We rent packaging and handling machines to factories. They come back dusty, wet and knocked about.
We need an AC servo motor with its own drive for their main axes: a mid-priced set, not a premium one.

1. Volume is 5,000 sets a year. The maker is an electric-motor works. Tooling must pay at that volume, and assemblers must not have to shim or hand-fit.
2. Output is 3 kW at 1,500 rpm: 19 N m continuous and 47 N m peak, from three-phase 220 V. Position feedback is 17-bit.
3. The shaft carries 1,470 N radially, 37 mm in front of the mounting face, and 490 N axially, for 20,000 running hours.
4. Our brackets take a 180 mm square servo face: pilot 114.3 h7 and four M12 bolts on a 200 mm circle, with their heads on the motor's side. The shaft is 35 h6, 65 mm long, with a 10 x 8 x 50 key and an M8 end thread.
5. There is 330 mm of room behind the mounting face.
6. With power off, the motor holds at least 30 N m. Our workshop must be able to change whatever does the holding without drawing the rotor.
7. The motor is sealed to IP65. It takes our existing leads: shell 22 four-pin (power), YD28 seven-pin (feedback) and SP17 three-pin (holding).
8. The drive fits a cabinet space 340 high, 150 wide and 310 deep, in air of up to 40 °C. Nobody will clean filters or change worn parts in it between hires.
9. An emergency stop opens the mains contactor. Torque must go even if the software hangs, and the position must not be lost.
10. Ordinary stops need nothing extra. Machines that lower loads must be able to add braking capacity.
11. Operators read faults and change settings without a computer.
12. The set weighs no more than 35 kg.

The designer's answer:

**What the shaft asks for**

At 1,500 rpm, 19 N m is 19 x 157 = 2,980 W, so the power and torque figures agree. A smaller 3,000 rpm motor with a 2:1 gear would be lighter, but it brings backlash, oil and one more thing to wear out on hire. I drive the shaft directly.

I choose surface magnets on an eight-pole rotor and twelve stator teeth with one coil each. A distributed winding would give smoother torque, but its crossing end turns take length, and I also need a brake and an encoder within 330 mm. With one coil a tooth, the heads stand only about 13 mm beyond the stack. A bore of 100 and a stack of 80 put the mean shear in the gap at 19 / (2π x 0.05² x 0.08) = 15 kPa, and 37 kPa at peak. That is reasonable for a motor cooled only through its housing. The rotor is 98.6 over its glass band, which leaves 0.7 of running gap.

Eight poles and twelve teeth cog every 15 degrees. I offset the rotor's two halves by 7.5 degrees to cancel most of it. The poles sit 3.75 degrees off the key, so turning half of the sheets over gives the offset from one die.

I estimate 1.6 N m per ampere, so 12 A continuous. Peak torque needs about 31 A once saturation is allowed for. Hot copper loss is near 3 x 12² x 0.26 ohm = 110 W.

The radial load acts 57.5 mm in front of the front bearing's middle, and the bearings are 137 apart. The front one therefore carries 1,470 x (1 + 57.5/137) = 2,090 N and the rear one 620 N. A 6308 has a dynamic rating of about 41 kN. With the axial load its equivalent load is about 2.2 kN, which gives some 70,000 hours at 1,500 rpm. It is locked both ways in the flange by shoulders and circlips, so it takes the 490 N. A 6306 floats at the rear against a wave washer, because the housing grows more than the shaft.

The shaft stays 35 across until it is behind a 35 mm seal. A 40 mm seal, to match the bearing's seat, would need the shaft 40 across from 2.6 mm in front of the face, and the customer's hubs wouldn't go home. The 35 mm one leaves 1.65 mm of shoulder in front of the circlip's groove, less than the usual three groove depths. It is enough here: 490 N bends that shoulder at 6 x 490 x 0.63 / (π x 37.5 x 1.65²) = 6 MPa, and C45 yields at over 300. At assembly a thin sleeve carries the seal's lip over the keyway.

**A brake that the workshop can reach**

A brake inside the main housing would save a casting, but changing it would mean taking off the rear bearing, and the magnets would pull the rotor onto the stator. I put it behind the rear bearing in a housing of its own. The rear shield has four short screws. Four long ones pass through end plate, brake housing and shield. With the long ones out, the shield still holds the rotor.

Six springs press an armature on a friction disc, and a coil releases it with 24 V from the cabinet. Each spring is 7.7 mm compressed at about 27.7 N/mm, so 213 N, and 1,280 N together. Two faces at a mean radius of 48 mm and a friction of 0.35 hold 2 x 0.35 x 1,280 x 0.048 = 43 N m. At a friction of 0.28 they still hold 34.

The usual way to set the release gap is with adjusting screws and a feeler gauge, which the brief rules out. Instead, three turned spacers of 16 mm stand on the pole face. Less the 7.7 armature and the 8 disc, they leave 0.3. The three tolerances add up to 0.08, so the gap is 0.22 to 0.38 with no adjustment. The brake is built on the bench. Once the hub is off, it comes off by three M6 screws, reached through its own plate and armature.

The encoder sits on a taper behind the end plate. The lengths between the front bearing and the encoder add up to 0.4 mm of error, and its leaf mount allows 0.5. But the circlips' play adds 0.25 one way, and at 100 °C the housing outgrows the shaft by 11e-6 x 80 x 235 = 0.21 the other way. That makes up to 0.65, so the lengths must be held closer or the mount must allow 0.7.

**Housings, sealing and weight**

Cast iron would be stiff but heavy, so the body is aluminium. Stator and brake housings are cut from one extruded section, whose lengthwise grooves add cooling surface at no cost per piece. Cast housings would need two large dies. The corners are notched so that the M12 heads can sit behind the flange.

The housing is shrunk on the stator with 0.25 of interference. At 100 °C the aluminium has outgrown the steel by 11e-6 x 80 x 165 = 0.145, so 0.1 remains.

The flange, rear shield and end plate carry bearing seats, joints or both. They are gravity die-cast in A356, then turned. The thin encoder cover and the socket pedestal are pressure die-cast. Each housing joint has a spigot with an O-ring. A lip seal closes the shaft, and flat gaskets or the dust caps' tether plates close the sockets. The screws of the brake and encoder sockets end in blind holes, so water can't follow them in.

**A drive with nothing to change**

A fan would make the drive much smaller, but it clogs and wears. So the case has to be a radiator. Fins on the back would get a face 126 wide; on the left side they get 272. Twenty upright fins, 22 high and 300 long, give 20 x 2 x 0.022 x 0.3 = 0.26 m². I expect 50 W from the power module and 21 W from the rectifier. At about 6 W/m²K that is a rise of 45 K, so a mean of 85 °C in the hottest cabinet. The module's seat will be hotter, an estimated 94 °C, and 106 °C when the braking resistor adds its mean of 30 W. The deck is 6 mm thick under the power parts to spread their heat, against 4 elsewhere.

An extruded heat sink would conduct better. The die-cast one carries the pads, board posts, earth lug and back plate in one piece, which saves brackets and screws, and I accept the poorer alloy.

The power board lies on the heat sink with its hot parts underneath. Spacers of 60 mm carry the control board, so that its sockets lie to the right of the terminals. The side shell, front and terminal cover are moulded in flame-retardant PC-ABS. The front has a window for digits, four keys and three lamps. A polycarbonate pane and a one-piece silicone key pad stand between the display board and the operator. Were that board at mains potential, a torn key on a knocked-about machine would bare the mains. So a converter and a digital isolator on the control board, both with reinforced insulation, feed and drive it. Its cable is insulated twice, and the power board's copper, which isn't in the model yet, must stop 3 mm short of the front edge to leave 6 mm of air to the display's screws. Every drive is tested at high voltage between mains and display before it ships. The charge lamp, which the bus itself lights, stands on the power board, and its light guide ends behind a hole of its own in the front.

Control power has its own two terminals, ahead of the contactor. Processor and encoder stay alive when the mains open. The stop input acts on a buffer that cuts all six gates and the brake output, whatever the processor does. A braking resistor lies on the heat sink. For machines that lower loads, a link comes off and a larger resistor connects outside.

**Leads and assembly**

Three phase leads and an earth lead turn round inside the pedestal, which gives enough slack to lift the socket off its screws. The brake leads' hairpin and the encoder cable's loop let housing and cover go on with the leads drawn through.

The front bearing goes into the flange and the rotor into the bearing, then the housed stator, shield, brake, brake housing, end plate and encoder follow from the rear. The drive is stacked from one side on its heat sink, then the front snaps on and takes two screws.

**Check against the brief**

1. Volume and fitting: whether tooling pays at 5,000 a year and the set is mid-priced isn't shown until both are costed. No shims at the brake; the encoder's mount is open, and the encoder still has to be zeroed.
2. Power, 19 and 47 N m: sized for, to be proved by load and heat runs. Peak current has a crest of 44 A, within the module's 50 A, but that rating is for a cool case; the junction's temperature at peak is to be worked out for a seat at 106 °C. The 17-bit feedback is met by the bought encoder.
3. Shaft load: met by the bearings, with a nominal bending stress of at most about 15 MPa. Tripled for the circlip's groove it is 45, against a fatigue limit of over 200. Seal and grease life are to be tested.
4. Mounting face and shaft: met, with M12 socket heads and a shaft that is 35 across over its whole 65 mm. The notches leave a radius of 10.5 mm round each bolt, so a standard 24 mm washer doesn't fit; the 20 mm one of ISO 7092 does.
5. Length behind the face: met, 295 mm.
6. Holding: met by calculation, 34 N m at the low friction. Release by a hot coil and the drive's check of the brake are to be tested. The brake changes without drawing the rotor, but the encoder comes off first and must be zeroed again.
7. IP65: to be tested. The sockets match the leads.
8. Drive size: the body fits, at 300 x 126 x 275 mm. That leaves 35 mm in front for the signal plugs and their cables, which is to be tested. No fan or filter. Temperatures and the life of the bus capacitors are to be tested.
9. Stop and position: provided for in the circuit, to be tested.
10. Braking: up to about 30 N m from full speed, with terminals for more. Whether it covers ordinary stops isn't shown: 30 W is 300 J every 10 s, and the buyer must be asked for inertias and stops per minute.
11. Display and keys: provided for, to be tested.
12. Mass: about 31 kg, to be weighed.

The weak spots are my own trade-offs. The brake is for holding; stops from speed wear its disc and use up the gap. An emergency stop on a lowering axis is one of these, and a worn brake could drop the load. So at each start the drive takes the load from the brake, notes its torque, closes the brake again and loads it to 30 N m, any hanging load included. If the brake slips, the drive does no more than set the load down. Between starts the hazard stays open, so a lowering axis that people can get under needs a second brake or a catch on the machine. Wear also ends the brake's release: how many such stops use up the 0.12 mm from the widest new gap to the coil's limit of 0.5 must be worked out before production. The inside resistor is limited to a mean of 30 W, because the fins can't shed more. The encoder knows one turn only, so an axis must be homed after control power has been off. The drive's vents admit dust if the cabinet is left open; if the buyer can't rule that out, the boards need a protective coat.

design.py (build123d, millimetres) builds the pieces and their assembly, and ends with product, the parts list, where each made piece names the folder of its shop programs. Its other words: bodies: what moves as one, the first standing still; joins: how the copies of a body hold; joints: a tree, each at 0 in the pose drawn; after: joints that move first; stops: copies that meet at the end of a range; springs: their two ends; cables: drawn only; order: each copy with the way it comes from, and how far; show: about six seconds of the product at work; stands: false if it is held, hung or bolted down; mounted: what a wall, door or bench holds; yearly: how many are made in a year; spec: the ratings, loads, sizes and flows of such a product; drives: what moves each axis; tools: tool points with their payload; tolerances: datums, sizes and fits that matter, by piece. Part 1 of 3:

FILE: design.py
"""AC servo motor (180 frame, 3 kW, holding brake, 17-bit encoder) with its amplifier."""

import math
from functools import cache

from build123d import *


CUT = Mode.SUBTRACT
UP = (Align.CENTER, Align.CENTER, Align.MIN)
PITCH = {3: 0.5, 4: 0.7, 5: 0.8, 6: 1.0, 8: 1.25, 17: 1.5}
CLEAR = {3: 3.4, 4: 4.5, 5: 5.5, 6: 6.6}
STOCK, SKIM = 1.2, 0.6  # machining stock on gravity and on pressure die castings
DRAFT, CORE_DRAFT = 1.5, 3  # cast walls lean by these angles

# ---- Motor. Its pieces lie along Z, which runs from the flange face to the rear; Y is up.
FRAME = 180
HALF = FRAME / 2
FLANGE_T, HOUSING_L, SHIELD_T, BRAKE_HOUSING_L, END_PLATE_T = 18, 141, 15, 56, 14
Z_SHIELD = FLANGE_T + HOUSING_L
Z_BRAKE = Z_SHIELD + SHIELD_T
Z_END_PLATE = Z_BRAKE + BRAKE_HOUSING_L
Z_REAR = Z_END_PLATE + END_PLATE_T

# Mounting face of the 180 servo frame: pilot 114.3 h7, four M12 bolts on 200
PILOT_D, PILOT_H = 114.3, 3.2
MOUNT_PCD, MOUNT_D, CORNER_D = 200, 13.5, 233
POCKET_R, POCKET_DEPTH, POCKET_RIB = (35.5, 44), 6.5, 10
TIE_A, TIE_B, TIE_BORE = 80, 46, 12
SHORT_TIES = [(TIE_A, TIE_B), (-TIE_B, TIE_A), (-TIE_A, -TIE_B), (TIE_B, -TIE_A)]
LONG_TIES = [(y, x) for x, y in SHORT_TIES]
FLANGE_SEAT, TIE_SEAT = 9, 7  # depths of the counterbores
TIE_TAP, TIE_DRILL = 15, 19

# Extruded section
LOBE, NOTCH = 58.5, 68
GROOVE_W, GROOVE_PITCH, GROOVE_FIRST = 3.5, 6.5, 13.5
GROOVE_DEPTHS = (2.5, 4.5, 6, 7.5, 3, 3, 3)
TOP_GROOVES = 4
LOBE_GROOVES, LOBE_GROOVE_W, LOBE_GROOVE_DEPTH = (73, 78.5, 84), 2.5, 1.6
RAW_BORE, BORE, FRONT_BORE = 162.5, 165, 164
SPIGOT_L, SPIGOT_IN, SPIGOT_PLAY = 8, 155, 0.08
RING_CORD, RING_BORE, RING_GROOVE_W, RING_GROOVE_DEPTH, RING_AT = 2, 155, 2.65, 1.6, 2.5  # O-ring groove to ISO 3601-2
RING_STRETCHED = 161  # the rings cling to their grooves while the housings go over them, and are drawn so
WEB_T, RIB_T = 5, 4

# Bearings (bore, outside, width), seal and circlips
FRONT_BEARING, REAR_BEARING, SEAL = (40, 90, 23), (30, 72, 19), (35, 55, 8)
Z_FRONT_BEARING, Z_REAR_BEARING, Z_SEAL = 9, 148, -2.6
FRONT_BOSS_D, FRONT_BOSS_END, REAR_BOSS_D = 102, 39, 83
BOSS_RELIEF = (2, 3.5)  # the front boss is turned back, across and along, where it meets the winding's lips
WAVE_H = 2
BORE_CLIP = (93.5, 3, 3.15)  # DIN 472: groove, thickness, groove width
FRONT_CLIP, HUB_CLIP = (37.5, 1.75, 1.85), (23.9, 1.2, 1.3)  # DIN 471

# Stator: 12 teeth, one coil each
TEETH, SHEET, SHEETS = 12, 0.5, 160
STACK_L, Z_STACK = SHEET * SHEETS, 47
STATOR_BORE, SHRINK_FIT = 100, 0.25  # the housing goes on at 200 C; at 100 C it is still 0.1 tight, and holds over 900 N m
CLOCK_NOTCH = (4, 1)  # clocks the sheets in the stacking and shrinking fixtures
TOOTH_W, TIP_R, SLOT_TOP, SLOT_FLOOR, SLOT_MOUTH = 15, 52, 54, 72, 4
LINER_T, INSULATOR_T, INSULATOR_H = 0.25, 3, 13
LINER_L = STACK_L + 2 * INSULATOR_T  # the paper runs on through both end insulators, which gives 3 of creepage
COIL_GAP, NEEDLE_LANE = 0.5, 3  # the lane between two coils passes a winding needle of 2.4
SEPARATOR_T, SEPARATOR_L, WEDGE_W, WEDGE_R = 0.5, LINER_L + 8, 7.8, 53.2

# Rotor: 8 poles of surface magnets
POLES, CORE_D, CORE_BORE, CORE_FIT = 8, 90, 46, 0.04
MAGNET_T, MAGNET_ARC, MAGNETS_A_ROW, BAND_T = 3.8, 39, 2, 0.5
# The poles stand off the key by this angle, and the rear half of the stack is turned over. The halves are then half a cogging period
# apart, which leaves a ripple of 2% of the rated torque.
POLE_SHIFT = 360 / math.lcm(TEETH, POLES) / 4
TAB_W, TAB_H = 6, 2.5
BALANCE_D, BALANCE_BORE, BALANCE_T = 84, CORE_BORE - 0.05, 6  # shrunk on; half of the fit is left at 100 C

# Shaft: 35 h6 with a DIN 6885 key and a DIN 332 M8 centre thread
SHAFT_D, SHAFT_OUT, Z_SHOULDER = 35, 65, 5.5  # the shoulder lies behind the seal
COLLAR_D, NECK_D, BRAKE_NECK_D, STUB_D = 50, 37, 28, 14
KEY, KEY_DEPTH, Z_KEY, KEY_ANGLE = (10, 8, 50), 5, -37, -30
END_TAP, END_DRILL = 19, 25
TAPER_D, TAPER_L, TAPER = 9, 12, 0.1  # encoder taper 1:10
Z_TAPER = Z_REAR + 4
Z_SHAFT_END = Z_TAPER + TAPER_L
STUB_TAP, STUB_DRILL = 11, 14

# Brake: spring-applied, 30 N m, released by 24 V; it is built and tested as a unit
BRAKE_D, BRAKE_BORE, BRAKE_BODY_L, BRAKE_GAP = 146, 44, 30, 0.3
COIL_GROOVE, COIL_GROOVE_DEPTH, ARMATURE_BORE = (76, 108), 20, 57  # the armature covers both poles
ARMATURE_T, DISC_T, BRAKE_PLATE_T, PLATE_BORE, PLATE_SINK = 7.7, 8, 6, 64, 13.5
DISC_D, LINING_BORE, LINING_T = 112, 80, 1.5
BRAKE_R, BRAKE_SEAT, BRAKE_LEAD_SLOT, Z_BRAKE_LEAD = 64, 20, (8, 10), 23
SPACER_D, SPACER_L, SPACER_PILOT = 12, BRAKE_GAP + ARMATURE_T + DISC_T, (9.5, 3)
SPRING_D, SPRING_WIRE, SPRING_COILS, SPRING_FREE, SPRING_POCKET = 10, 1.8, 7, 29, (10.5, 21)
HUB_BORE, HUB_AF, HUB_L, HUB_KEY, HUB_KEY_DEPTH = 25, 42, 22, (8, 7, 18), 4
Z_ARMATURE = Z_BRAKE + BRAKE_BODY_L + BRAKE_GAP
Z_DISC = Z_ARMATURE + ARMATURE_T
Z_BRAKE_PLATE = Z_DISC + DISC_T
Z_HUB = Z_DISC - 5

# Encoder and its cover
ENCODER_D, ENCODER_L, ENCODER_EAR, ENCODER_LEAF = 48, 26, 30, 0.8
GASKET_T, GASKET_GAP = 1, 0.8  # flat gaskets, free and squeezed
COVER_D, COVER_L, COVER_WALL, COVER_FLANGE, COVER_FLANGE_T, COVER_SCREW = 110, 50, 3, 116, 5, 48
COVER_REGISTER, COVER_SINK = 105.4, 9
TURRET_W, TURRET_L, TURRET_TOP, TURRET_ROOF = 42, 42, 86, 8.5
Z_COVER = Z_REAR + GASKET_GAP

# Connectors: place along the motor, flange, hole pitch, barrel, height above the flange's underside, rear body
Z_POWER, Z_PLUG, Z_SIGNAL = 133, 199, 265
POWER_SOCKET = dict(flange=41.3, holes=31.8, barrel=35, height=23, back=24)  # MIL-DTL-5015 shell 22
SIGNAL_SOCKET = dict(flange=36, holes=29, barrel=31, height=22, back=20)  # YD28
BRAKE_SOCKET = dict(flange=26, holes=19, barrel=17, height=12, back=11)  # SP17
SOCKET_T, TETHER_T, PLUG_SEAT, PLUG_DEPTH, POWER_PIN_D = 2.5, 1, 4, 8, 3.6
SOCKET_TAP, SOCKET_DRILL = 5.5, 6.3  # blind, so that no water passes the gaskets
PEDESTAL_W, PEDESTAL_H, PEDESTAL_TAPER, PEDESTAL_WALL, PEDESTAL_FLOOR = 46, 35, 2.5, 2.6, 4
# The pedestal's floor seats on the housing, inside its gasket; leads and earth screw stand in its slot
PEDESTAL_SEAT, PEDESTAL_SLOT, PEDESTAL_SCREWS = (35, 35, 10), (31, 15), [(x, y) for x in (12.5, -12.5) for y in (6, -6)]
BARE_SEAT, BARE_DEPTH = (36, 36, 10), 0.3  # milled and left uncoated, so that earth lug and pedestal bear on bare metal
Y_BARE = HALF - BARE_DEPTH
LEAD_HOLE_D, LEAD_BORE, PEDESTAL_LEADS, MOTOR_EARTH = 12, 9.5, (0, -8), (0, 9.5)
NAMEPLATE, Z_NAMEPLATE, STICKER_D, Z_STICKER, BRAKE_LABEL, Z_BRAKE_LABEL, FILM_T = (30, 40), 69, 11, 42.5, (19, 10), 180, 0.25


def polar(radius, count, start=0):
    return [(radius * math.cos(a), radius * math.sin(a)) for k in range(count) for a in [math.radians(start + 360 * k / count)]]


def square(pitch, x=0, y=0):
    return [(x + i * pitch / 2, y + j * pitch / 2) for i, j in ((1, 1), (-1, 1), (-1, -1), (1, -1))]


def lean(depth, angle=DRAFT):
    return depth * math.tan(math.radians(angle))


MOUNT_HOLES = polar(MOUNT_PCD / 2, 4, 45)
POST_ANGLE = 75
BRAKE_MOUNTS, BRAKE_POSTS, BRAKE_SPRINGS = polar(BRAKE_R, 3, POST_ANGLE - 60), polar(BRAKE_R, 3, POST_ANGLE), polar(BRAKE_R, 6, POST_ANGLE - 30)
COVER_SCREWS, ENCODER_SCREWS = square(2 * COVER_SCREW), polar(ENCODER_EAR, 2)

# ---- Amplifier. X runs from its front face to the wall, Y is up, Z from the fin tips to the right side.
AMP_H, AMP_W, AMP_D = 300, 126, 272
AMP_AT, AMP_YAW = (111, 328), -5
SINK_FRONT, FIN_H, BASE_T = 12, 22, 4
DECK = FIN_H + BASE_T
FIN_ROOT, FIN_DRAFT, FIN_PITCH, FIN_NOTCH = 3.6, 2, 12.2, (13.5, 13.5)  # the notches pass an M5 screw with its washer
FINS = [SINK_FRONT + FIN_ROOT / 2 + x for x in (0, 13.5, 27, 47, *(61 + FIN_PITCH * k for k in range(16)))]
GAPS = [round((a + b) / 2, 1) for a, b in zip(FINS, FINS[1:])]
BACK_T, WALL_HOLE_D, WALL_HOLE_IN = 4.8, 5.5, 7.5
WALL_HOLES = [(z, y) for z in (WALL_HOLE_IN, AMP_W - WALL_HOLE_IN) for y in (WALL_HOLE_IN, AMP_H - WALL_HOLE_IN)]
SPREADER, SPREADER_TOP = (15, 258, 35, 269), DECK + 2  # the deck is thicker under the power parts, and spreads their heat
PAD_TOP, LUG_T, LUG_END, LUG_SPAN = SPREADER_TOP + 1, 5, 62, (3.5, 29)

# Side shell with its vents and the rating label
WALL, COVER_DEPTH, SEAM = 2.4, 27, 0.2
SHELL_END = AMP_D - BACK_T - SEAM
WEDGE_X, WEDGE_Z, WEDGE_DROP = 130, 108, 18  # the slopes that open the way to the wall screws
SHELL_SCREW_IN = 7
SHELL_SCREWS = [(x, y) for x in (GAPS[2], GAPS[17]) for y in (SHELL_SCREW_IN, AMP_H - SHELL_SCREW_IN)]
TOP_VENT, TOP_VENT_PITCH, TOP_VENT_COUNT, TOP_VENT_AT = (3, 14), (7, 17.5), (24, 4), (145, 69)
SIDE_VENT, SIDE_VENT_PITCH, SIDE_VENT_COUNT, SIDE_VENT_AT = (4, 22), (10, 27), (11, 4), [(200, 92), (200, 208)]
RATING_LABEL, RATING_LABEL_AT = (56, 140), (98, 180)

# The front is laid out in its own view: across from the fin tips, and up
BAY_LEFT, BAY_SPAN, BAY_DEPTH = 92, (40, 214), 19
DOOR_RIGHT, DOOR_SPAN, DOOR_T, DOOR_RETURN, DOOR_PLAY = 74, (50, 198), 2, 5, 0.3
EARTH_RIGHT, EARTH_TOP, EARTH_PLATE_T = 64, 19, 1.52
EARTH_SCREWS, FRONT_SCREWS = [(39, 10), (53, 10)], [(37, 24), (51, 24)]
PANEL_BOTTOM, OVERLAY_T = 204, 0.5
KEY_W, KEY_PITCH, KEY_ROW = 13, 15.3, 231.5
KEYS = [(47 + KEY_PITCH * k, KEY_ROW) for k in range(4)]
WINDOW, WINDOW_AT, LAMPS = (68, 22), (76, 269), [(106, 252), (106, 244)]
PANE_BOTTOM, PANE_MARGIN, PANE_T = 240.5, 2, 1.5  # the pane is flush with the overlay below it
CHARGE_LAMP = (43.1, 212)  # in front of the power board, below the display board; the overlay is clear here
FRONT_GROOVES = [3.5 + 3.4 * k for k in range(5)]
SIDE_HOOKS, END_HOOK, HOOK_W, HOOK_T, HOOK_L, HOOK_PLAY, BARB = (70, 232), 84, 12, 1.6, 12, 0.1, 0.8
DOOR_HOOK, DOOR_HOOK_W, DOOR_HOOK_T = 56, 10, 1.2

# Boards and what stands on them
BOARD_T, SPACER_H = 1.6, 60
POWER_BOARD, CONTROL_BOARD, DISPLAY_BOARD = (18, 200, 40, 264), (22.1, 124, 40, 228), (32, 120, 219, 293)
POWER_Z, DISPLAY_DEPTH = PAD_TOP + 9, 11
CONTROL_Z = POWER_Z + BOARD_T + SPACER_H
SPACERS = [(x, y) for x in (42, 116) for y in (46, 222)]
BOARD_EARTH = (192, 150)
POWER_SCREWS = [(192, 46), BOARD_EARTH, (192, 256), (32, 256)]
DISPLAY_SCREWS = [(37, 288), (115, 288), (115, 224), (37, 248)]
# Control power, mains, motor, braking resistors. A link from P to D puts the resistor inside to work; one outside goes between P and B instead.
TERMINAL_X, TERMINAL_PITCH, TERMINAL_MIDDLE = 28, 12.7, sum(DOOR_SPAN) / 2
TERMINALS = {name: TERMINAL_MIDDLE - TERMINAL_PITCH * k for k, name in enumerate(("L1C", "L2C", "R", "S", "T", "W", "V", "U", "P", "D", "B"), -5)}
TERMINAL_PINS = [(TERMINAL_X, y) for y in TERMINALS.values()]
TERMINAL_SEAT, TERMINAL_LEVEL, LINK_T = SINK_FRONT - 1.5, 13, 1  # the wires leave straight, in front of the heat sink's edge
STRIP_SCREWS, STRIP_EAR_T = [(25, TERMINAL_MIDDLE + side * 77.5) for side in (-1, 1)], 3
POSTS = SPACERS + POWER_SCREWS + STRIP_SCREWS
MODULE, MODULE_AT, MODULE_HOLES, MODULE_ROWS = (26.8, 44, 5.5), (GAPS[8], TERMINALS["V"] - 3.8), 40, 15.7  # SPM 3 package
MODULE_POWER_PINS = (-19, -15.2, -11.4, -3.8, 3.8, 11.4, 19)
MODULE_SIGNAL_PINS = [1.5 * k - 18.75 for k in (0, 1, 2, 3, 4, 5, 6, 7, 9, 10, 12, 13, 15, 16, 18, 19, 21, 22, 24, 25)]
RECTIFIER, RECTIFIER_AT, RECTIFIER_ROW, RECTIFIER_PITCH = (25, 35, 5.5), (GAPS[5], TERMINALS["S"]), -16, 7.5
RECTIFIER_PINS = [(RECTIFIER_AT[0] + RECTIFIER_ROW, RECTIFIER_AT[1] - RECTIFIER_PITCH * k) for k in range(-2, 3)]
CHOPPER, CHOPPER_AT, CHOPPER_HOLE, CHOPPER_ROW, CHOPPER_LEADS = (26.5, 15.5, 5.5), (GAPS[5], 62), 8.75, -26, (5.45, 0, -5.45)  # TO-3PF package
CHOPPER_PIN_HOLE, CHOPPER_PINS = 1.4, [(CHOPPER_AT[0] + CHOPPER_ROW, CHOPPER_AT[1] + y) for y in CHOPPER_LEADS]
RESISTOR, RESISTOR_AT, RESISTOR_HOLES, RESISTOR_WALL = (40, 150, 20), (GAPS[16] + 4, 150), 162, 2
CAPACITOR, CAPACITORS = (30, 50), [(154, 149 + 32 * k) for k in range(4)]
PIN_HOLE_D, CAPACITOR_PINS = 2, [(x + side * 5, y) for x, y in CAPACITORS for side in (-1, 1)]
POWER_LINK, CONTROL_LINK, DISPLAY_LINK, DISPLAY_PLUG = (172, 84), (112, 86), (88, 208), (84, 251)
RESISTOR_PLUG = (46, (TERMINALS["D"] + TERMINALS["B"]) / 2)
# D-sub sockets to IEC 60807-3: ways, height, flange length, shell length, distance of the screw locks
PORTS = {"CN3": (9, 187, 30.8, 16.9, 25), "CN1": (25, 138, 53, 39, 47.1), "CN2": (15, 72, 39.2, 25.3, 33.3)}
PORT_H, PORT_PEG_D = 12.5, 3.2
PORT_X, PORT_Z = CONTROL_BOARD[0] + 11.32, CONTROL_Z + BOARD_T + PORT_H / 2  # the middle of the pin rows, and of the mouths
PORT_PEGS = [(PORT_X, y + side * locks / 2) for _, y, _, _, locks in PORTS.values() for side in (-1, 1)]


# ---- Features that many pieces share; each works on the part that is being built.
def turned(profile, mode=Mode.ADD, at=(0, 0)):
    """Revolves a profile of (radius, z) about Z, or about a parallel through at."""
    with BuildSketch(Plane.XZ.shift_origin((at[0], 0, 0)).offset(-at[1])) as section:
        Polygon(*profile, align=None)
    revolve(section.sketch, Axis((*at, 0), (0, 0, 1)), mode=mode)


def tube(outside, inside, z0, z1, mode=Mode.ADD, at=(0, 0)):
    turned([(inside / 2, z0), (outside / 2, z0), (outside / 2, z1), (inside / 2, z1)], mode, at)


def block(x0, x1, y0, y1, z0, z1, mode=Mode.ADD):
    with Locations((min(x0, x1), min(y0, y1), min(z0, z1))):
        Box(abs(x1 - x0), abs(y1 - y0), abs(z1 - z0), align=Align.MIN, mode=mode)


def holes(face, points, d, depth, mode=CUT):
    """Plain holes into a plane whose normal points out of the part."""
    with Locations(face), Locations(*points):
        Cylinder(d / 2, depth, align=(Align.CENTER, Align.CENTER, Align.MAX), mode=mode)


def blind_threads(face, points, size, depth, drilled):
    holes(face, points, size, depth)
    holes(face, points, size - PITCH[size], drilled)


def cones(face, points, d, height, angle=CORE_DRAFT, mode=Mode.ADD):
    """Drafted bosses or core pins, d across at the tip, that rise from a plane."""
    with Locations(face), Locations(*points):
        Cone(d / 2 + lean(height, angle), d / 2, height, align=UP, mode=mode)


def drafted(x0, x1, y0, y1, z0, z1, angle, mode=Mode.ADD, radius=0):
    """A prism with the given outline at z0 that narrows toward z1."""
    with BuildSketch(level(z0)) as outline:
        with Locations(((x0 + x1) / 2, (y0 + y1) / 2)):
            RectangleRounded(x1 - x0, y1 - y0, radius) if radius else Rectangle(x1 - x0, y1 - y0)
    extrude(outline.sketch, abs(z1 - z0), dir=(0, 0, math.copysign(1, z1 - z0)), taper=angle, mode=mode)


def level(z):
    return Plane.XY.offset(z)


def underside(z):
    """A plane at z that looks down; its points are (x, -y)."""
    return Plane((0, 0, z), (1, 0, 0), (0, 0, -1))


def flipped(points):
    return [(x, -y) for x, y in points]


def top_face(y):
    """The motor's top at height y; its points are (-x, z)."""
    return Plane((0, y, 0), (-1, 0, 0), (0, 1, 0))


def ribs(r0, r1, z, height, count, start, way=1):
    """Radial ribs with draft that stand on the level z."""
    with BuildSketch(level(z)) as roots:
        with PolarLocations((r0 + r1) / 2, count, start):
            Rectangle(r1 - r0, RIB_T + lean(height, CORE_DRAFT))
    for root in roots.sketch.faces():
        extrude(root, height, dir=(0, 0, way), taper=CORE_DRAFT)


# ---- Motor: housings
def lobed_outline(radius=1.5):
    """The square frame with its corners notched for the mounting bolts."""
    quarter = [(HALF, LOBE), (NOTCH, LOBE), (LOBE, NOTCH), (LOBE, HALF)]
    corners = [Vector(*p).rotate(Axis.Z, a) for a in (0, 90, 180, 270) for p in quarter]
    with BuildSketch() as outline:
        Polygon(*corners, align=None)
        fillet(outline.vertices(), radius)
    return outline.sketch


@cache
def ribbed_section():
    """The extrusion that both housings are cut from."""
    grooves = [(GROOVE_FIRST + k * GROOVE_PITCH, depth) for k, depth in enumerate(GROOVE_DEPTHS)]
    with BuildSketch() as section:
        add(lobed_outline())
        for at, depth in grooves:
            with GridLocations(FRAME, 2 * at, 2, 2):
                SlotOverall(2 * depth, GROOVE_W, mode=CUT)
        for at, depth in grooves[-TOP_GROOVES:]:
            with GridLocations(2 * at, FRAME, 2, 2):
                SlotOverall(2 * depth, GROOVE_W, rotation=90, mode=CUT)
        for at in LOBE_GROOVES:
            with GridLocations(2 * at, 2 * LOBE, 2, 2):
                SlotOverall(2 * LOBE_GROOVE_DEPTH, LOBE_GROOVE_W, rotation=90, mode=CUT)
            with GridLocations(2 * LOBE, 2 * at, 2, 2):
                SlotOverall(2 * LOBE_GROOVE_DEPTH, LOBE_GROOVE_W, mode=CUT)
        Circle(RAW_BORE / 2, mode=CUT)
    return section.sketch


LEAD_IN = 0.8
STATOR_SEAT = Z_STACK - FLANGE_T
HOUSING_BORE = [(BORE / 2 + LEAD_IN, HOUSING_L), (BORE / 2, HOUSING_L - 2 * LEAD_IN), (BORE / 2, STATOR_SEAT), (FRONT_BORE / 2, STATOR_SEAT),
                (FRONT_BORE / 2, 2 * LEAD_IN), (FRONT_BORE / 2 + LEAD_IN, 0)]
BRAKE_HOUSING_BORE = [(BORE / 2 + LEAD_IN, BRAKE_HOUSING_L), (BORE / 2, BRAKE_HOUSING_L - 2 * LEAD_IN), (BORE / 2, 2 * LEAD_IN), (BORE / 2 + LEAD_IN, 0)]
PEDESTAL_TAPS, HOUSING_LEADS = [(x, Z_POWER - FLANGE_T - y) for x, y in (*PEDESTAL_SCREWS, MOTOR_EARTH)], (0, Z_POWER - FLANGE_T - PEDESTAL_LEADS[1])
BARE_AT = (0, Z_POWER - FLANGE_T)
PLUG_TAPS, PLUG_HOLE_D = square(BRAKE_SOCKET["holes"], 0, Z_PLUG - Z_BRAKE), 14
ROOF_DEPTH = 12  # holes that run through the wall


def make_stator_housing():
    with BuildPart() as housing:
        extrude(ribbed_section(), HOUSING_L)
        turned([(0, HOUSING_L), *HOUSING_BORE, (0, 0)], CUT)
        for face in (underside(0), level(HOUSING_L)):
            blind_threads(face, SHORT_TIES + LONG_TIES, 6, TIE_TAP, TIE_DRILL)
        holes(top_face(HALF), [HOUSING_LEADS], LEAD_HOLE_D, ROOF_DEPTH)
        holes(top_face(HALF), PEDESTAL_TAPS, 4, ROOF_DEPTH)
        with BuildSketch(top_face(HALF)):
            with Locations(BARE_AT):
                RectangleRounded(*BARE_SEAT)
        extrude(amount=-BARE_DEPTH, mode=CUT)
    return housing.part


def make_brake_housing():
    with BuildPart() as housing:
        extrude(ribbed_section(), BRAKE_HOUSING_L)
        turned([(0, BRAKE_HOUSING_L), *BRAKE_HOUSING_BORE, (0, 0)], CUT)
        holes(level(BRAKE_HOUSING_L), LONG_TIES, CLEAR[6], BRAKE_HOUSING_L)
        holes(top_face(HALF), [(0, Z_PLUG - Z_BRAKE)], PLUG_HOLE_D, ROOF_DEPTH)
        blind_threads(top_face(HALF), PLUG_TAPS, 3, SOCKET_TAP, SOCKET_DRILL)
    return housing.part


# ---- Motor: die castings. Each is the raw casting, less what lathe and drills take.
def spigot_path(bore, z, way):
    """The turned outline of a spigot that rises from the joint face at z, and that face."""
    r, tip = (bore - SPIGOT_PLAY) / 2, z + way * SPIGOT_L
    return [(SPIGOT_IN / 2 - 2, tip), (r - 0.6, tip), (r, tip - way * 1.2), (r, z), (CORNER_D / 2 + 2, z)]


def turn_spigot(bore, z, way):
    path = spigot_path(bore, z, way)
    turned([*path, (path[-1][0], z + way * 12), (path[0][0], z + way * 12)], CUT)
    tube(bore + 2, bore - 2 * RING_GROOVE_DEPTH, z + way * RING_AT, z + way * (RING_AT + RING_GROOVE_W), CUT)


def cast_spigot(bore, z, way):
    tip, r = z + way * (SPIGOT_L + STOCK), bore / 2 + STOCK
    turned([(SPIGOT_IN / 2, z), (r + lean(SPIGOT_L), z), (r, tip), (SPIGOT_IN / 2 + lean(SPIGOT_L, CORE_DRAFT), tip)])


def cast_recess(z_floor, z_face):
    """The hollow inside a spigot, down to the web."""
    way, root = math.copysign(1, z_face - z_floor), SPIGOT_IN / 2 - lean(abs(z_face - z_floor), CORE_DRAFT)
    turned([(0, z_floor), (root - 2, z_floor), (root - 0.6, z_floor + way * 0.6), (root, z_floor + way * 2), (SPIGOT_IN / 2, z_face), (0, z_face)], CUT)


def cast_boss(d, z_web, z_end):
    """A bearing boss, blended into the web."""
    way, root = math.copysign(1, z_end - z_web), d / 2 + lean(abs(z_end - z_web))
    turned([(0, z_web - way), (root + 2, z_web - way), (root + 2, z_web), (root + 0.6, z_web + way * 0.6), (root, z_web + way * 2), (d / 2, z_end), (0, z_end)])


FLANGE_WEB = 7
Z_BORE_CLIP = Z_FRONT_BEARING + FRONT_BEARING[2]
Z_SEAL_SEAT = Z_SEAL + SEAL[2]
FRONT_SEAT_R = FRONT_BEARING[1] / 2 + 0.005
SEAL_STOP_R = 26.5  # the spread shaft circlip, 52.6 to DIN 471, passes here
FLANGE_BORE = [(FRONT_SEAT_R + 0.5, FRONT_BOSS_END), (FRONT_SEAT_R, FRONT_BOSS_END - 1), (FRONT_SEAT_R, Z_FRONT_BEARING), (39, Z_FRONT_BEARING),
               (39, Z_FRONT_BEARING - 1.5), (SEAL_STOP_R, Z_FRONT_BEARING - 1.5), (SEAL_STOP_R, Z_SEAL_SEAT)]
SEAL_BORE = [(SEAL[1] / 2 + 0.6, -PILOT_H), (SEAL[1] / 2, -PILOT_H + 1), (SEAL[1] / 2, Z_SEAL_SEAT), (SEAL_STOP_R, Z_SEAL_SEAT)]
BOSS_NOSE = [(FRONT_BOSS_D / 2 - BOSS_RELIEF[0], FRONT_BOSS_END), (FRONT_BOSS_D / 2 + BOSS_RELIEF[0] / 2, FRONT_BOSS_END - 1.5 * BOSS_RELIEF[1])]
FLANGE_FACE = [(26, -PILOT_H), (PILOT_D / 2 - 0.5, -PILOT_H), (PILOT_D / 2, -PILOT_H + 0.5), (PILOT_D / 2, 0), (CORNER_D / 2 + 2, 0)]


@cache
def flange_casting():
    back = FLANGE_T + STOCK
    with BuildPart() as casting:
        with BuildSketch(level(back)) as outline:
            Rectangle(FRAME, FRAME)
            Circle(CORNER_D / 2, mode=Mode.INTERSECT)
            fillet(outline.vertices(), 5)
        extrude(amount=-back - STOCK, taper=1)
        cast_spigot(FRONT_BORE, FLANGE_T, 1)
        cast_recess(FLANGE_WEB, back)
        ribs(FRONT_BOSS_D / 2 - 3, SPIGOT_IN / 2 + 2, FLANGE_WEB - 1, FLANGE_T - FLANGE_WEB, 8, 0)
        cast_boss(FRONT_BOSS_D, FLANGE_WEB, FRONT_BOSS_END + STOCK)
        cones(underside(0), [(0, 0)], PILOT_D + 2 * STOCK, PILOT_H + STOCK, CORE_DRAFT)
        core = FRONT_SEAT_R - STOCK
        turned([(0, FRONT_BOSS_END + 2), (core + 0.1, FRONT_BOSS_END + 2), (core - 0.7, Z_FRONT_BEARING + STOCK), (37.8, Z_FRONT_BEARING + STOCK),
                (37.6, Z_FRONT_BEARING - 0.3), (24.9, Z_FRONT_BEARING - 0.3), (24.7, Z_SEAL_SEAT - STOCK), (26, Z_SEAL_SEAT - STOCK), (26.4, -PILOT_H - 2), (0, -PILOT_H - 2)], CUT)
        with BuildSketch(level(-PILOT_H - STOCK)) as pockets:
            Circle(POCKET_R[1])
            Circle(POCKET_R[0], mode=CUT)
            with PolarLocations(POCKET_R[0], 3, 90):
                Rectangle(POCKET_R[0], POCKET_RIB, mode=CUT)
            fillet(pockets.vertices(), 1.5)
        extrude(amount=POCKET_DEPTH + STOCK, taper=4, mode=CUT)
        cones(level(-STOCK), MOUNT_HOLES, MOUNT_D - 2.5, back + STOCK, 2.5, CUT)
        cones(level(-STOCK), SHORT_TIES + LONG_TIES, TIE_BORE - 1.8, FLANGE_SEAT, 4, CUT)
    return casting.part


def make_front_flange():
    with BuildPart() as flange:
        add(flange_casting())
        turn_spigot(FRONT_BORE, FLANGE_T, 1)
        tube(FRONT_BOSS_D + 4, 0, FRONT_BOSS_END, FRONT_BOSS_END + 2, CUT)
        turned([*BOSS_NOSE, (BOSS_NOSE[1][0], FRONT_BOSS_END)], CUT)
        turned([(0, FRONT_BOSS_END), *FLANGE_BORE, (0, Z_SEAL_SEAT)], CUT)
        tube(BORE_CLIP[0], 0, Z_BORE_CLIP, Z_BORE_CLIP + BORE_CLIP[2], CUT)
        turned([*FLANGE_FACE, (CORNER_D / 2 + 2, -6), (26, -6)], CUT)
        turned([(0, -PILOT_H), *SEAL_BORE, (0, Z_SEAL_SEAT)], CUT)
        holes(level(FLANGE_T), MOUNT_HOLES, MOUNT_D, FLANGE_T)
        holes(level(FLANGE_T), SHORT_TIES + LONG_TIES, CLEAR[6], FLANGE_T)
        holes(underside(0), SHORT_TIES + LONG_TIES, TIE_BORE, FLANGE_SEAT)
    return flange.part


REAR_BOSS_FRONT = Z_REAR_BEARING - Z_SHIELD - 1
SHIELD_WEB = SHIELD_T - WEB_T
REAR_SEAT_R, SHIELD_HOLE_R, BRAKE_SEAT_R, LEDGE_H = REAR_BEARING[1] / 2 + 0.01, 18, BRAKE_D / 2 + 0.05, 3
SHIELD_BORE = [(REAR_SEAT_R + 0.5, REAR_BOSS_FRONT), (REAR_SEAT_R, REAR_BOSS_FRONT + 1), (REAR_SEAT_R, SHIELD_WEB), (SHIELD_HOLE_R, SHIELD_WEB), (SHIELD_HOLE_R, SHIELD_T)]
BRAKE_FACE = [(BRAKE_SEAT_R + 1.5, SHIELD_T + LEDGE_H + 1), (BRAKE_SEAT_R, SHIELD_T + LEDGE_H - 0.5), (BRAKE_SEAT_R, SHIELD_T), (SHIELD_HOLE_R - 2, SHIELD_T)]
BOSS_D, BRAKE_BOSS_H = 12, 7


@cache
def shield_casting():
    with BuildPart() as casting:
        with BuildSketch(level(-STOCK)):
            add(lobed_outline())
        extrude(amount=SHIELD_T + 2 * STOCK, taper=1)
        cast_spigot(BORE, 0, -1)
        cast_spigot(BORE, SHIELD_T, 1)
        cast_recess(SHIELD_WEB, -STOCK)
        ribs(REAR_BOSS_D / 2 - 3, SPIGOT_IN / 2 + 2, SHIELD_WEB + 1, SHIELD_WEB + 1, 6, 15, -1)
        cones(underside(SHIELD_WEB + 1), flipped(BRAKE_MOUNTS), BOSS_D, BRAKE_BOSS_H + 1)
        cast_boss(REAR_BOSS_D, SHIELD_WEB, REAR_BOSS_FRONT - STOCK)
        ledge = BRAKE_SEAT_R - STOCK
        turned([(ledge - 0.3, SHIELD_T), (SPIGOT_IN / 2 + 2, SHIELD_T), (SPIGOT_IN / 2 + 2, SHIELD_T + LEDGE_H), (ledge, SHIELD_T + LEDGE_H)])
        core = REAR_SEAT_R - STOCK
        turned([(0, REAR_BOSS_FRONT - 2), (core + 0.1, REAR_BOSS_FRONT - 2), (core - 0.6, SHIELD_WEB - STOCK), (SHIELD_HOLE_R - STOCK, SHIELD_WEB - STOCK),
                (SHIELD_HOLE_R - STOCK - 0.5, SHIELD_T + 2), (0, SHIELD_T + 2)], CUT)
        cones(underside(SHIELD_T + STOCK), flipped(SHORT_TIES), TIE_BORE - 2.8, TIE_SEAT, 4, CUT)
    return casting.part


def make_rear_shield():
    with BuildPart() as shield:
        add(shield_casting())
        turn_spigot(BORE, 0, -1)
        turn_spigot(BORE, SHIELD_T, 1)
        tube(REAR_BOSS_D + 4, 0, REAR_BOSS_FRONT - 2, REAR_BOSS_FRONT, CUT)
        turned([(0, REAR_BOSS_FRONT), *SHIELD_BORE, (0, SHIELD_T)], CUT)
        turned([*BRAKE_FACE, (BRAKE_FACE[-1][0], BRAKE_FACE[0][1])], CUT)
        holes(level(SHIELD_T), SHORT_TIES + LONG_TIES, CLEAR[6], SHIELD_T)
        holes(level(SHIELD_T), SHORT_TIES, TIE_BORE - 1, TIE_SEAT)
        holes(level(SHIELD_T), BRAKE_MOUNTS, 6, SHIELD_T)
    return shield.part


END_WEB, END_HOLE_R, REGISTER_H, REGISTER_IN = END_PLATE_T - WEB_T, 9, 4, 98
REGISTER_R = COVER_REGISTER / 2 - 0.05
REAR_FACE = [(REGISTER_IN / 2 - 2, END_PLATE_T + REGISTER_H), (REGISTER_R - 0.5, END_PLATE_T + REGISTER_H), (REGISTER_R, END_PLATE_T + REGISTER_H - 0.5),
             (REGISTER_R, END_PLATE_T), (CORNER_D / 2 + 2, END_PLATE_T)]
ENCODER_FACE = [(REGISTER_IN / 2 - 2, END_PLATE_T + 2), (REGISTER_IN / 2 - 4, END_PLATE_T), (END_HOLE_R - 2, END_PLATE_T)]
END_BOSS_H, COVER_TAP, COVER_DRILL, ENCODER_TAP, ENCODER_DRILL = 8, 8, 10.5, 7, 9.5


@cache
def end_plate_casting():
    with BuildPart() as casting:
        with BuildSketch(level(-STOCK)):
            add(lobed_outline())
        extrude(amount=END_PLATE_T + 2 * STOCK, taper=1)
        cast_spigot(BORE, 0, -1)
        cast_recess(END_WEB, -STOCK)
        cones(underside(END_WEB + 1), COVER_SCREWS, 9, END_BOSS_H + 1)
        cones(underside(END_WEB + 1), ENCODER_SCREWS, 8, END_BOSS_H)
        top = END_PLATE_T + REGISTER_H + STOCK
        turned([(REGISTER_IN / 2 - 0.5, END_PLATE_T), (REGISTER_R + STOCK + 0.2, END_PLATE_T), (REGISTER_R + STOCK, top), (REGISTER_IN / 2, top)])
        cones(level(END_WEB), [(0, 0)], 2 * END_HOLE_R, WEB_T + STOCK, 4, CUT)
        cones(underside(END_PLATE_T + STOCK), flipped(LONG_TIES), TIE_BORE - 2.8, TIE_SEAT, 4, CUT)
    return casting.part


def make_end_plate():
    with BuildPart() as plate:
        add(end_plate_casting())
        turn_spigot(BORE, 0, -1)
        for path in (REAR_FACE, ENCODER_FACE):
            turned([*path, (path[-1][0], END_PLATE_T + 7), (path[0][0], END_PLATE_T + 7)], CUT)
        holes(level(END_PLATE_T), LONG_TIES, CLEAR[6], END_PLATE_T)
        holes(level(END_PLATE_T), LONG_TIES, TIE_BORE - 1, TIE_SEAT)
        blind_threads(level(END_PLATE_T), COVER_SCREWS, 4, COVER_TAP, COVER_DRILL)
        blind_threads(level(END_PLATE_T), ENCODER_SCREWS, 3, ENCODER_TAP, ENCODER_DRILL)
    return plate.part


SIGNAL_AT = Z_SIGNAL - Z_COVER
SIGNAL_TAPS, SIGNAL_HOLE_D = square(SIGNAL_SOCKET["holes"], 0, SIGNAL_AT), 22
REGISTER_DEPTH = REGISTER_H - GASKET_GAP  # the cover seats on the register


def cover_outline(top):
    with BuildSketch() as outline:
        Rectangle(COVER_FLANGE, COVER_FLANGE)
        Rectangle(TURRET_W + 4, top, align=(Align.CENTER, Align.MIN))
        fillet(outline.vertices().filter_by(lambda v: abs(v.X) > TURRET_W), 10)
        fillet(outline.vertices().filter_by(lambda v: abs(v.X) < TURRET_W), 2)
    return outline.sketch


def cup_and_turret(wall, roof, z0, angle):
    """The cover's outer body, or with walls its hollow."""
    with BuildPart() as body:
        with BuildSketch(level(z0)):
            Circle(COVER_D / 2 - wall)
        extrude(amount=COVER_L - wall - z0, taper=angle)
        fillet(body.edges().sort_by(Axis.Z)[-1], 6 - wall)
        with BuildSketch(level(z0)):
            RectangleRounded(TURRET_W - 2 * wall, TURRET_TOP + 1.5 - roof, 2.5, align=(Align.CENTER, Align.MIN))
        extrude(amount=TURRET_L - wall - z0, taper=angle)
    return body.part


@cache
def cover_casting():
    with BuildPart() as casting:
        with BuildSketch(level(-SKIM)):
            add(cover_outline(TURRET_TOP + 2))
        extrude(amount=COVER_FLANGE_T + SKIM, taper=CORE_DRAFT)
        add(cup_and_turret(0, 0, 0, DRAFT))
        add(cup_and_turret(COVER_WALL, TURRET_ROOF + 1, -1, DRAFT), mode=CUT)
    return casting.part


def make_encoder_cover():
    with BuildPart() as cover:
        add(cover_casting())
        block(-HALF, HALF, -HALF, HALF, -2, 0, CUT)
        tube(COVER_REGISTER, 0, 0, REGISTER_DEPTH, CUT)
        block(-TURRET_W, TURRET_W, TURRET_TOP, HALF, 0, COVER_L, CUT)
        holes(top_face(TURRET_TOP), [(0, SIGNAL_AT)], SIGNAL_HOLE_D, ROOF_DEPTH)
        blind_threads(top_face(TURRET_TOP), SIGNAL_TAPS, 3, SOCKET_TAP, SOCKET_DRILL)
        with Locations(level(COVER_FLANGE_T)), Locations(*COVER_SCREWS):
            CounterSinkHole(CLEAR[4] / 2, COVER_SINK / 2, counter_sink_angle=90)
    return cover.part


PEDESTAL_HOLES, PEDESTAL_CORES, PEDESTAL_TAP, PEDESTAL_DRILL = square(POWER_SOCKET["holes"]), square(34.5), 8, 10.5
PEDESTAL_FOOT = GASKET_GAP + BARE_DEPTH


@cache
def pedestal_casting():
    room = PEDESTAL_W - 2 * lean(PEDESTAL_H, PEDESTAL_TAPER) - 2 * PEDESTAL_WALL
    boss = room - POWER_SOCKET["holes"] + 6
    with BuildPart() as casting:
        with BuildSketch():
            RectangleRounded(PEDESTAL_W, PEDESTAL_W, 3.5)
        extrude(amount=PEDESTAL_H, taper=PEDESTAL_TAPER)
        fillet(casting.edges().group_by(Axis.Z)[-1], 0.8)
        with BuildSketch(level(PEDESTAL_H)) as mouth:
            Rectangle(room, room)
            with Locations(*square(room)):
                Rectangle(boss, boss, mode=CUT)
            fillet(mouth.vertices(), 2.6)
        extrude(amount=PEDESTAL_FLOOR - PEDESTAL_H, taper=1.8, mode=CUT)
        fillet(casting.faces().filter_by(Plane.XY).sort_by(Axis.Z)[1].edges(), 0.8)
        with BuildSketch():
            RectangleRounded(*PEDESTAL_SEAT)
        extrude(amount=-PEDESTAL_FOOT, taper=10)
        with BuildSketch(level(-PEDESTAL_FOOT)):
            SlotOverall(*PEDESTAL_SLOT, rotation=90)
        extrude(amount=PEDESTAL_FLOOR + PEDESTAL_FOOT, taper=-CORE_DRAFT, mode=CUT)
        cones(underside(PEDESTAL_FLOOR), PEDESTAL_SCREWS, CLEAR[4], PEDESTAL_FLOOR + PEDESTAL_FOOT, CORE_DRAFT, CUT)
        cones(level(0), PEDESTAL_CORES, 4.2, PEDESTAL_H - PEDESTAL_DRILL - 3, 2.2, CUT)  # the corners are cored
    return casting.part


def make_pedestal():
    with BuildPart() as pedestal:
        add(pedestal_casting())
        blind_threads(level(PEDESTAL_H), PEDESTAL_HOLES, 3, PEDESTAL_TAP, PEDESTAL_DRILL)
    return pedestal.part


# ---- Motor: stator
HALF_SLOT = 180 / TEETH


def slot_outline(inset=0.0, mouth=STATOR_BORE / 2 - 1):
    """One slot, lying along X between two teeth; inset moves its walls inward."""
    flank = [(SLOT_TOP + inset, TOOTH_W / 2 + inset), (SLOT_FLOOR - inset, TOOTH_W / 2 + inset)]
    side = [Vector(*p).rotate(Axis.Z, -HALF_SLOT) for p in flank]
    side = [(mouth, -SLOT_MOUTH / 2), (TIP_R + inset, -SLOT_MOUTH / 2), *[(p.X, p.Y) for p in side]]
    return [*side, ((SLOT_FLOOR - inset) / math.cos(math.radians(HALF_SLOT)), 0), *flipped(side)[::-1]]


def make_stator_lamination():
    with BuildPart() as lamination:
        with BuildSketch():
            Circle((BORE + SHRINK_FIT) / 2)
            Circle(STATOR_BORE / 2, mode=CUT)
            with PolarLocations(0, TEETH, HALF_SLOT):
                Polygon(*slot_outline(), align=None, mode=CUT)
            with Locations((0, -BORE / 2)):
                Rectangle(CLOCK_NOTCH[0], 2 * CLOCK_NOTCH[1], mode=CUT)
        extrude(amount=SHEET)
    return lamination.part


def make_slot_liner():
    with BuildPart() as liner:
        with BuildSketch():
            Polygon(*slot_outline(0.02)[1:-1], align=None)
            Polygon(*slot_outline(0.02 + LINER_T), align=None, mode=CUT)
        extrude(amount=LINER_L)
    return liner.part


def make_slot_separator():
    """Paper folded to a T: its stem parts the two phases of a slot, and its head is the wedge that shuts the mouth."""
    with BuildPart() as separator:
        with BuildSketch():
            with Locations((WEDGE_R, 0)):
                Rectangle(SEPARATOR_T, WEDGE_W, align=(Align.MIN, Align.CENTER))
                Rectangle(SLOT_FLOOR + 2 - WEDGE_R, SEPARATOR_T, align=(Align.MIN, Align.CENTER))
        extrude(amount=SEPARATOR_L / 2, both=True)
    return separator.part


INSULATOR_D, INSULATOR_WALL, LIP_T, LIP_H = 156, 2, 1.8, 6


def make_end_insulator():
    """Keeps the coil heads off the stack's end, between a lip on each tooth and an outer wall."""
    with BuildPart() as insulator:
        with BuildSketch():
            Circle(INSULATOR_D / 2 + 1)
            Circle(STATOR_BORE / 2 + 0.5, mode=CUT)
            with PolarLocations(0, TEETH, HALF_SLOT):
                Polygon(*slot_outline(), align=None, mode=CUT)
        extrude(amount=INSULATOR_T)
        r, slope = INSULATOR_D / 2 + 0.5, lean(INSULATOR_H, 1)
        turned([(r - INSULATOR_WALL, INSULATOR_T), (r, INSULATOR_T), (r - slope, INSULATOR_H), (r - INSULATOR_WALL + slope, INSULATOR_H)])
        with BuildSketch(level(INSULATOR_T)):
            with PolarLocations(SLOT_TOP - LIP_T / 2, TEETH):
                Rectangle(LIP_T, TOOTH_W - 1)
        extrude(amount=LIP_H, taper=1)
    return insulator.part


COIL_INSIDE = TOOTH_W + 0.6, LINER_L


def coil_build(radius):
    """The thickness of the winding, which fills its half of the slot up to the needle's lane."""
    return radius * math.tan(math.radians(HALF_SLOT)) - NEEDLE_LANE / 2 - COIL_INSIDE[0] / 2


def make_stator_coil():
    # Two windings of 28 turns of 1.18 wire, needle-wound one after the other and joined in parallel, take 69% of this room in square lay.
    first, last = SLOT_TOP + COIL_GAP, SLOT_FLOOR - COIL_GAP
    with BuildPart() as coil:
        for u in (first, last):
            build = coil_build(u)
            with BuildSketch(Plane.YZ.offset(u)):
                RectangleRounded(COIL_INSIDE[0] + 2 * build, COIL_INSIDE[1] + 2 * build, build + 0.3)
        loft()
        with BuildSketch(Plane.YZ):
            RectangleRounded(*COIL_INSIDE, 0.3)
        extrude(amount=SLOT_FLOOR, mode=CUT)
    return coil.part


# ---- Motor: rotor
POLE_RIB = (3.6, 1)  # the ribs between the magnet rows: width, height


def make_rotor_lamination():
    with BuildPart() as lamination:
        with BuildSketch():
            Circle(CORE_D / 2)
            with PolarLocations(CORE_D / 2, POLES, 180 / POLES + POLE_SHIFT):
                Rectangle(2 * POLE_RIB[1], POLE_RIB[0])
            Circle(CORE_BORE / 2, mode=CUT)
            with Locations((CORE_BORE / 2, 0)):
                Rectangle(2 * TAB_H, TAB_W - 0.1)
        extrude(amount=SHEET)
    return lamination.part


def make_magnet():
    with BuildPart() as magnet:
        with BuildSketch(Plane.XZ.rotated((0, 0, -MAGNET_ARC / 2))):
            with Locations((CORE_D / 2 + 0.03, 0)):
                Rectangle(MAGNET_T - 0.03, STACK_L / MAGNETS_A_ROW, align=Align.MIN)
        revolve(axis=Axis.Z, revolution_arc=MAGNET_ARC)
    return magnet.part


def make_magnet_band():
    with BuildPart() as band:
        tube(CORE_D + 2 * MAGNET_T + 2 * BAND_T, CORE_D + 2 * MAGNET_T + 0.04, 0, STACK_L)
    return band.part


def make_balance_ring():
    r, outer = BALANCE_BORE / 2, BALANCE_D / 2
    with BuildPart() as ring:
        turned([(r + 0.5, 0), (outer - 0.5, 0), (outer, 0.5), (outer, BALANCE_T - 0.5), (outer - 0.5, BALANCE_T), (r + 0.5, BALANCE_T), (r, BALANCE_T - 0.5), (r, 0.5)])
    return ring.part


Z_COLLAR_END, Z_CORE_END = Z_STACK - BALANCE_T, Z_STACK + STACK_L + BALANCE_T + 1
Z_HUB_END = Z_HUB + HUB_L
FRONT_JOURNAL, REAR_JOURNAL, CORE_SEAT = FRONT_BEARING[0] + 0.014, REAR_BEARING[0] + 0.012, CORE_BORE + CORE_FIT  # k6
HUB_SEAT = HUB_BORE - 0.02
# diameter, from, to, chamfer at the free end
SHAFT_FRONT = [(SHAFT_D, -SHAFT_OUT, Z_SHOULDER, 1.5), (FRONT_JOURNAL, Z_SHOULDER, Z_BORE_CLIP, 0.5), (COLLAR_D, Z_BORE_CLIP, Z_COLLAR_END, 0.5)]

SHAFT_REAR = [(STUB_D, Z_TAPER - 1, Z_HUB_END + 4, 0.5), (HUB_SEAT, Z_HUB_END + 4, Z_HUB, 0.8), (BRAKE_NECK_D, Z_HUB, Z_REAR_BEARING + REAR_BEARING[2] + 1, 0.5),
              (REAR_JOURNAL, Z_REAR_BEARING + REAR_BEARING[2] + 1, Z_REAR_BEARING, 0.4), (NECK_D, Z_REAR_BEARING, Z_CORE_END, 0.5), (CORE_SEAT, Z_CORE_END, Z_COLLAR_END, 0.8)]
ENCODER_TAPER = [((TAPER_D - TAPER * TAPER_L) / 2, Z_SHAFT_END), (TAPER_D / 2, Z_TAPER), (TAPER_D / 2, Z_TAPER - 1)]
CLIP_GROOVES = [(FRONT_CLIP[0], Z_FRONT_BEARING - FRONT_CLIP[2], Z_FRONT_BEARING), (HUB_CLIP[0], Z_HUB_END, Z_HUB_END + HUB_CLIP[2])]
# width, length, middle, radius of the floor
KEYWAYS = [(KEY[0] - 0.03, KEY[2], Z_KEY, SHAFT_D / 2 - KEY_DEPTH), (HUB_KEY[0], HUB_KEY[2], Z_HUB + HUB_L / 2, HUB_BORE / 2 - HUB_KEY_DEPTH),
           (TAB_W, Z_CORE_END + TAB_W - Z_STACK + 4, (Z_CORE_END + TAB_W + Z_STACK - 4) / 2, CORE_BORE / 2 - TAB_H - 0.3)]


def stepped(steps):
    """The outline of a row of shaft steps, from the free end inward."""
    return [p for d, z0, z1, c in steps for p in ((d / 2 - c, z0), (d / 2, z0 + math.copysign(c, z1 - z0)), (d / 2, z1))]


def make_shaft():
    with BuildPart() as shaft:
        turned([(0, -SHAFT_OUT), *stepped(SHAFT_FRONT), *stepped(SHAFT_REAR)[::-1], *ENCODER_TAPER[::-1], (0, Z_SHAFT_END)])
        for d, z0, z1 in CLIP_GROOVES:
            tube(COLLAR_D, d, z0, z1, CUT)
        for width, length, z, floor in KEYWAYS:
            with BuildSketch(Plane.YZ.offset(floor)):
                with Locations((0, z)):
                    SlotOverall(length, width, rotation=90)
            extrude(amount=10, mode=CUT)
        blind_threads(underside(-SHAFT_OUT), [(0, 0)], 8, END_TAP, END_DRILL)
        turned([(0, -SHAFT_OUT), (4.8, -SHAFT_OUT), (0, 4.8 * math.sqrt(3) - SHAFT_OUT)], CUT)
        blind_threads(level(Z_SHAFT_END), [(0, 0)], 4, STUB_TAP, STUB_DRILL)
        turned([(0, Z_SHAFT_END), (2.5, Z_SHAFT_END), (0, Z_SHAFT_END - 2.5 * math.sqrt(3))], CUT)
    return shaft.part


# ---- Motor: brake
BRAKE_TAP, BRAKE_DRILL, PILOT_SEAT = 20, 24, (SPACER_PILOT[0], SPACER_PILOT[1] + 0.5)


def make_brake_body():
    r, outer = BRAKE_BORE / 2, BRAKE_D / 2
    with BuildPart() as body:
        turned([(r + 0.5, 0), (outer - 0.5, 0), (outer, 0.5), (outer, BRAKE_BODY_L - 0.5), (outer - 0.5, BRAKE_BODY_L), (r, BRAKE_BODY_L), (r, 0.5)])
        tube(COIL_GROOVE[1], COIL_GROOVE[0], BRAKE_BODY_L - COIL_GROOVE_DEPTH, BRAKE_BODY_L, CUT)
        face = level(BRAKE_BODY_L)
        holes(face, BRAKE_SPRINGS, *SPRING_POCKET)
        holes(face, BRAKE_MOUNTS, CLEAR[6], BRAKE_BODY_L)
        holes(face, BRAKE_MOUNTS, TIE_BORE - 1, BRAKE_SEAT)
        blind_threads(face, BRAKE_POSTS, 6, BRAKE_TAP, BRAKE_DRILL)
        holes(face, BRAKE_POSTS, *PILOT_SEAT)
        width, depth = BRAKE_LEAD_SLOT  # open at the pole face, so that the coil drops in with its leads
        block(-width / 2, width / 2, sum(COIL_GROOVE) / 4, outer, BRAKE_BODY_L - depth, BRAKE_BODY_L, CUT)
    return body.part


def make_brake_coil():
    with BuildPart() as coil:
        tube(COIL_GROOVE[1] - 0.2, COIL_GROOVE[0] + 0.2, 0, COIL_GROOVE_DEPTH - 1)
    return coil.part


ARMATURE_NOTCH, ACCESS_HOLE_D = SPACER_D + 0.4, 11


def make_armature():
    """Three notches slide on the spacers, which take the braking torque; the other three pass the mounting screws."""
    with BuildPart() as armature:
        with BuildSketch():
            Circle(BRAKE_D / 2)
            Circle(ARMATURE_BORE / 2, mode=CUT)
            with PolarLocations(BRAKE_R + 10, 6, POST_ANGLE):
                SlotCenterToCenter(20, ARMATURE_NOTCH, mode=CUT)
        extrude(amount=ARMATURE_T)
    return armature.part


def make_brake_plate():
    with BuildPart() as plate:
        tube(BRAKE_D, PLATE_BORE, 0, BRAKE_PLATE_T)
        with Locations(level(BRAKE_PLATE_T)), Locations(*BRAKE_POSTS):
            CounterSinkHole(CLEAR[6] / 2, PLATE_SINK / 2, counter_sink_angle=90)
        holes(level(BRAKE_PLATE_T), BRAKE_MOUNTS, ACCESS_HOLE_D, BRAKE_PLATE_T)
    return plate.part


def hub_outline(play=0.0):
    with BuildSketch() as outline:
        RectangleRounded(HUB_AF + play, HUB_AF + play, 6)
    return outline.sketch


def make_friction_disc(stock=0):
    """stock: what the moulding has on each lining before it is faced."""
    r, web, low, high = LINING_BORE / 2, DISC_T - LINING_T, -stock, DISC_T + stock
    with BuildPart() as disc:
        turned([(0, LINING_T), (r - LINING_T, LINING_T), (r + stock, low), (DISC_D / 2 - 0.2, low), (DISC_D / 2, high), (r + stock, high), (r - LINING_T, web), (0, web)])
        extrude(hub_outline(0.3), DISC_T, mode=CUT)
        chamfer([edge for face in disc.faces().filter_by(Plane.XY).sort_by(Axis.Z)[1:3] for edge in face.inner_wires()[0].edges()], LEAD_IN)
    return disc.part


def make_brake_hub():
    with BuildPart() as hub:
        extrude(hub_outline(), HUB_L)
        tube(HUB_BORE, 0, 0, HUB_L, CUT)
        block(0, HUB_BORE / 2 + 3.3, -HUB_KEY[0] / 2 - 0.02, HUB_KEY[0] / 2 + 0.02, 0, HUB_L, CUT)  # DIN 6885
    return hub.part


SPACER_PILOT_R = SPACER_PILOT[0] / 2 - 0.02
SPACER_FOOT = [(SPACER_PILOT_R - 0.4, -SPACER_PILOT[1]), (SPACER_PILOT_R, 0.4 - SPACER_PILOT[1]), (SPACER_PILOT_R, 0), (SPACER_D / 2, 0)]


def make_brake_spacer():
    """Its pilot stands in the magnet body and its shoulder on the pole face, from which its length sets the gap."""
    r, outer = CLEAR[6] / 2, SPACER_D / 2
    with BuildPart() as spacer:
        turned([(r, -SPACER_PILOT[1]), *SPACER_FOOT, (outer, SPACER_L - 0.5), (outer - 0.5, SPACER_L), (r, SPACER_L)])
    return spacer.part


SPRING_L = SPRING_POCKET[1] + BRAKE_GAP


def make_brake_spring():
    with BuildPart() as spring:
        tube(SPRING_D, SPRING_D - 2 * SPRING_WIRE, 0, SPRING_L)
    return spring.part


# ---- Motor: gaskets and labels
def make_cover_gasket():
    with BuildPart() as gasket:
        with BuildSketch():
            add(cover_outline(TURRET_TOP))
            Circle(COVER_REGISTER / 2 + 0.2, mode=CUT)
            with Locations(*COVER_SCREWS):
                Circle(CLEAR[4] / 2, mode=CUT)
        extrude(amount=GASKET_T)
    return gasket.part


def make_pedestal_gasket():
    with BuildPart() as gasket:
        with BuildSketch():
            RectangleRounded(PEDESTAL_W + 1, PEDESTAL_W + 1, 4)
            RectangleRounded(*[size + 0.4 for size in PEDESTAL_SEAT], mode=CUT)
        extrude(amount=GASKET_T)
    return gasket.part


def make_plug_gasket():
    with BuildPart() as gasket:
        with BuildSketch():
            RectangleRounded(BRAKE_SOCKET["flange"] + 2, BRAKE_SOCKET["flange"] + 2, 4.5)
            Circle(PLUG_HOLE_D / 2, mode=CUT)
            with Locations(*square(BRAKE_SOCKET["holes"])):
                Circle(CLEAR[3] / 2, mode=CUT)
        extrude(amount=GASKET_T)
    return gasket.part


def make_label(width, length, radius=1.5):
    with BuildPart() as label:
        with BuildSketch():
            RectangleRounded(width, length, radius)
        extrude(amount=FILM_T)
    return label.part


def make_nameplate():
    return make_label(*NAMEPLATE)


def make_brake_label():
    return make_label(*BRAKE_LABEL)
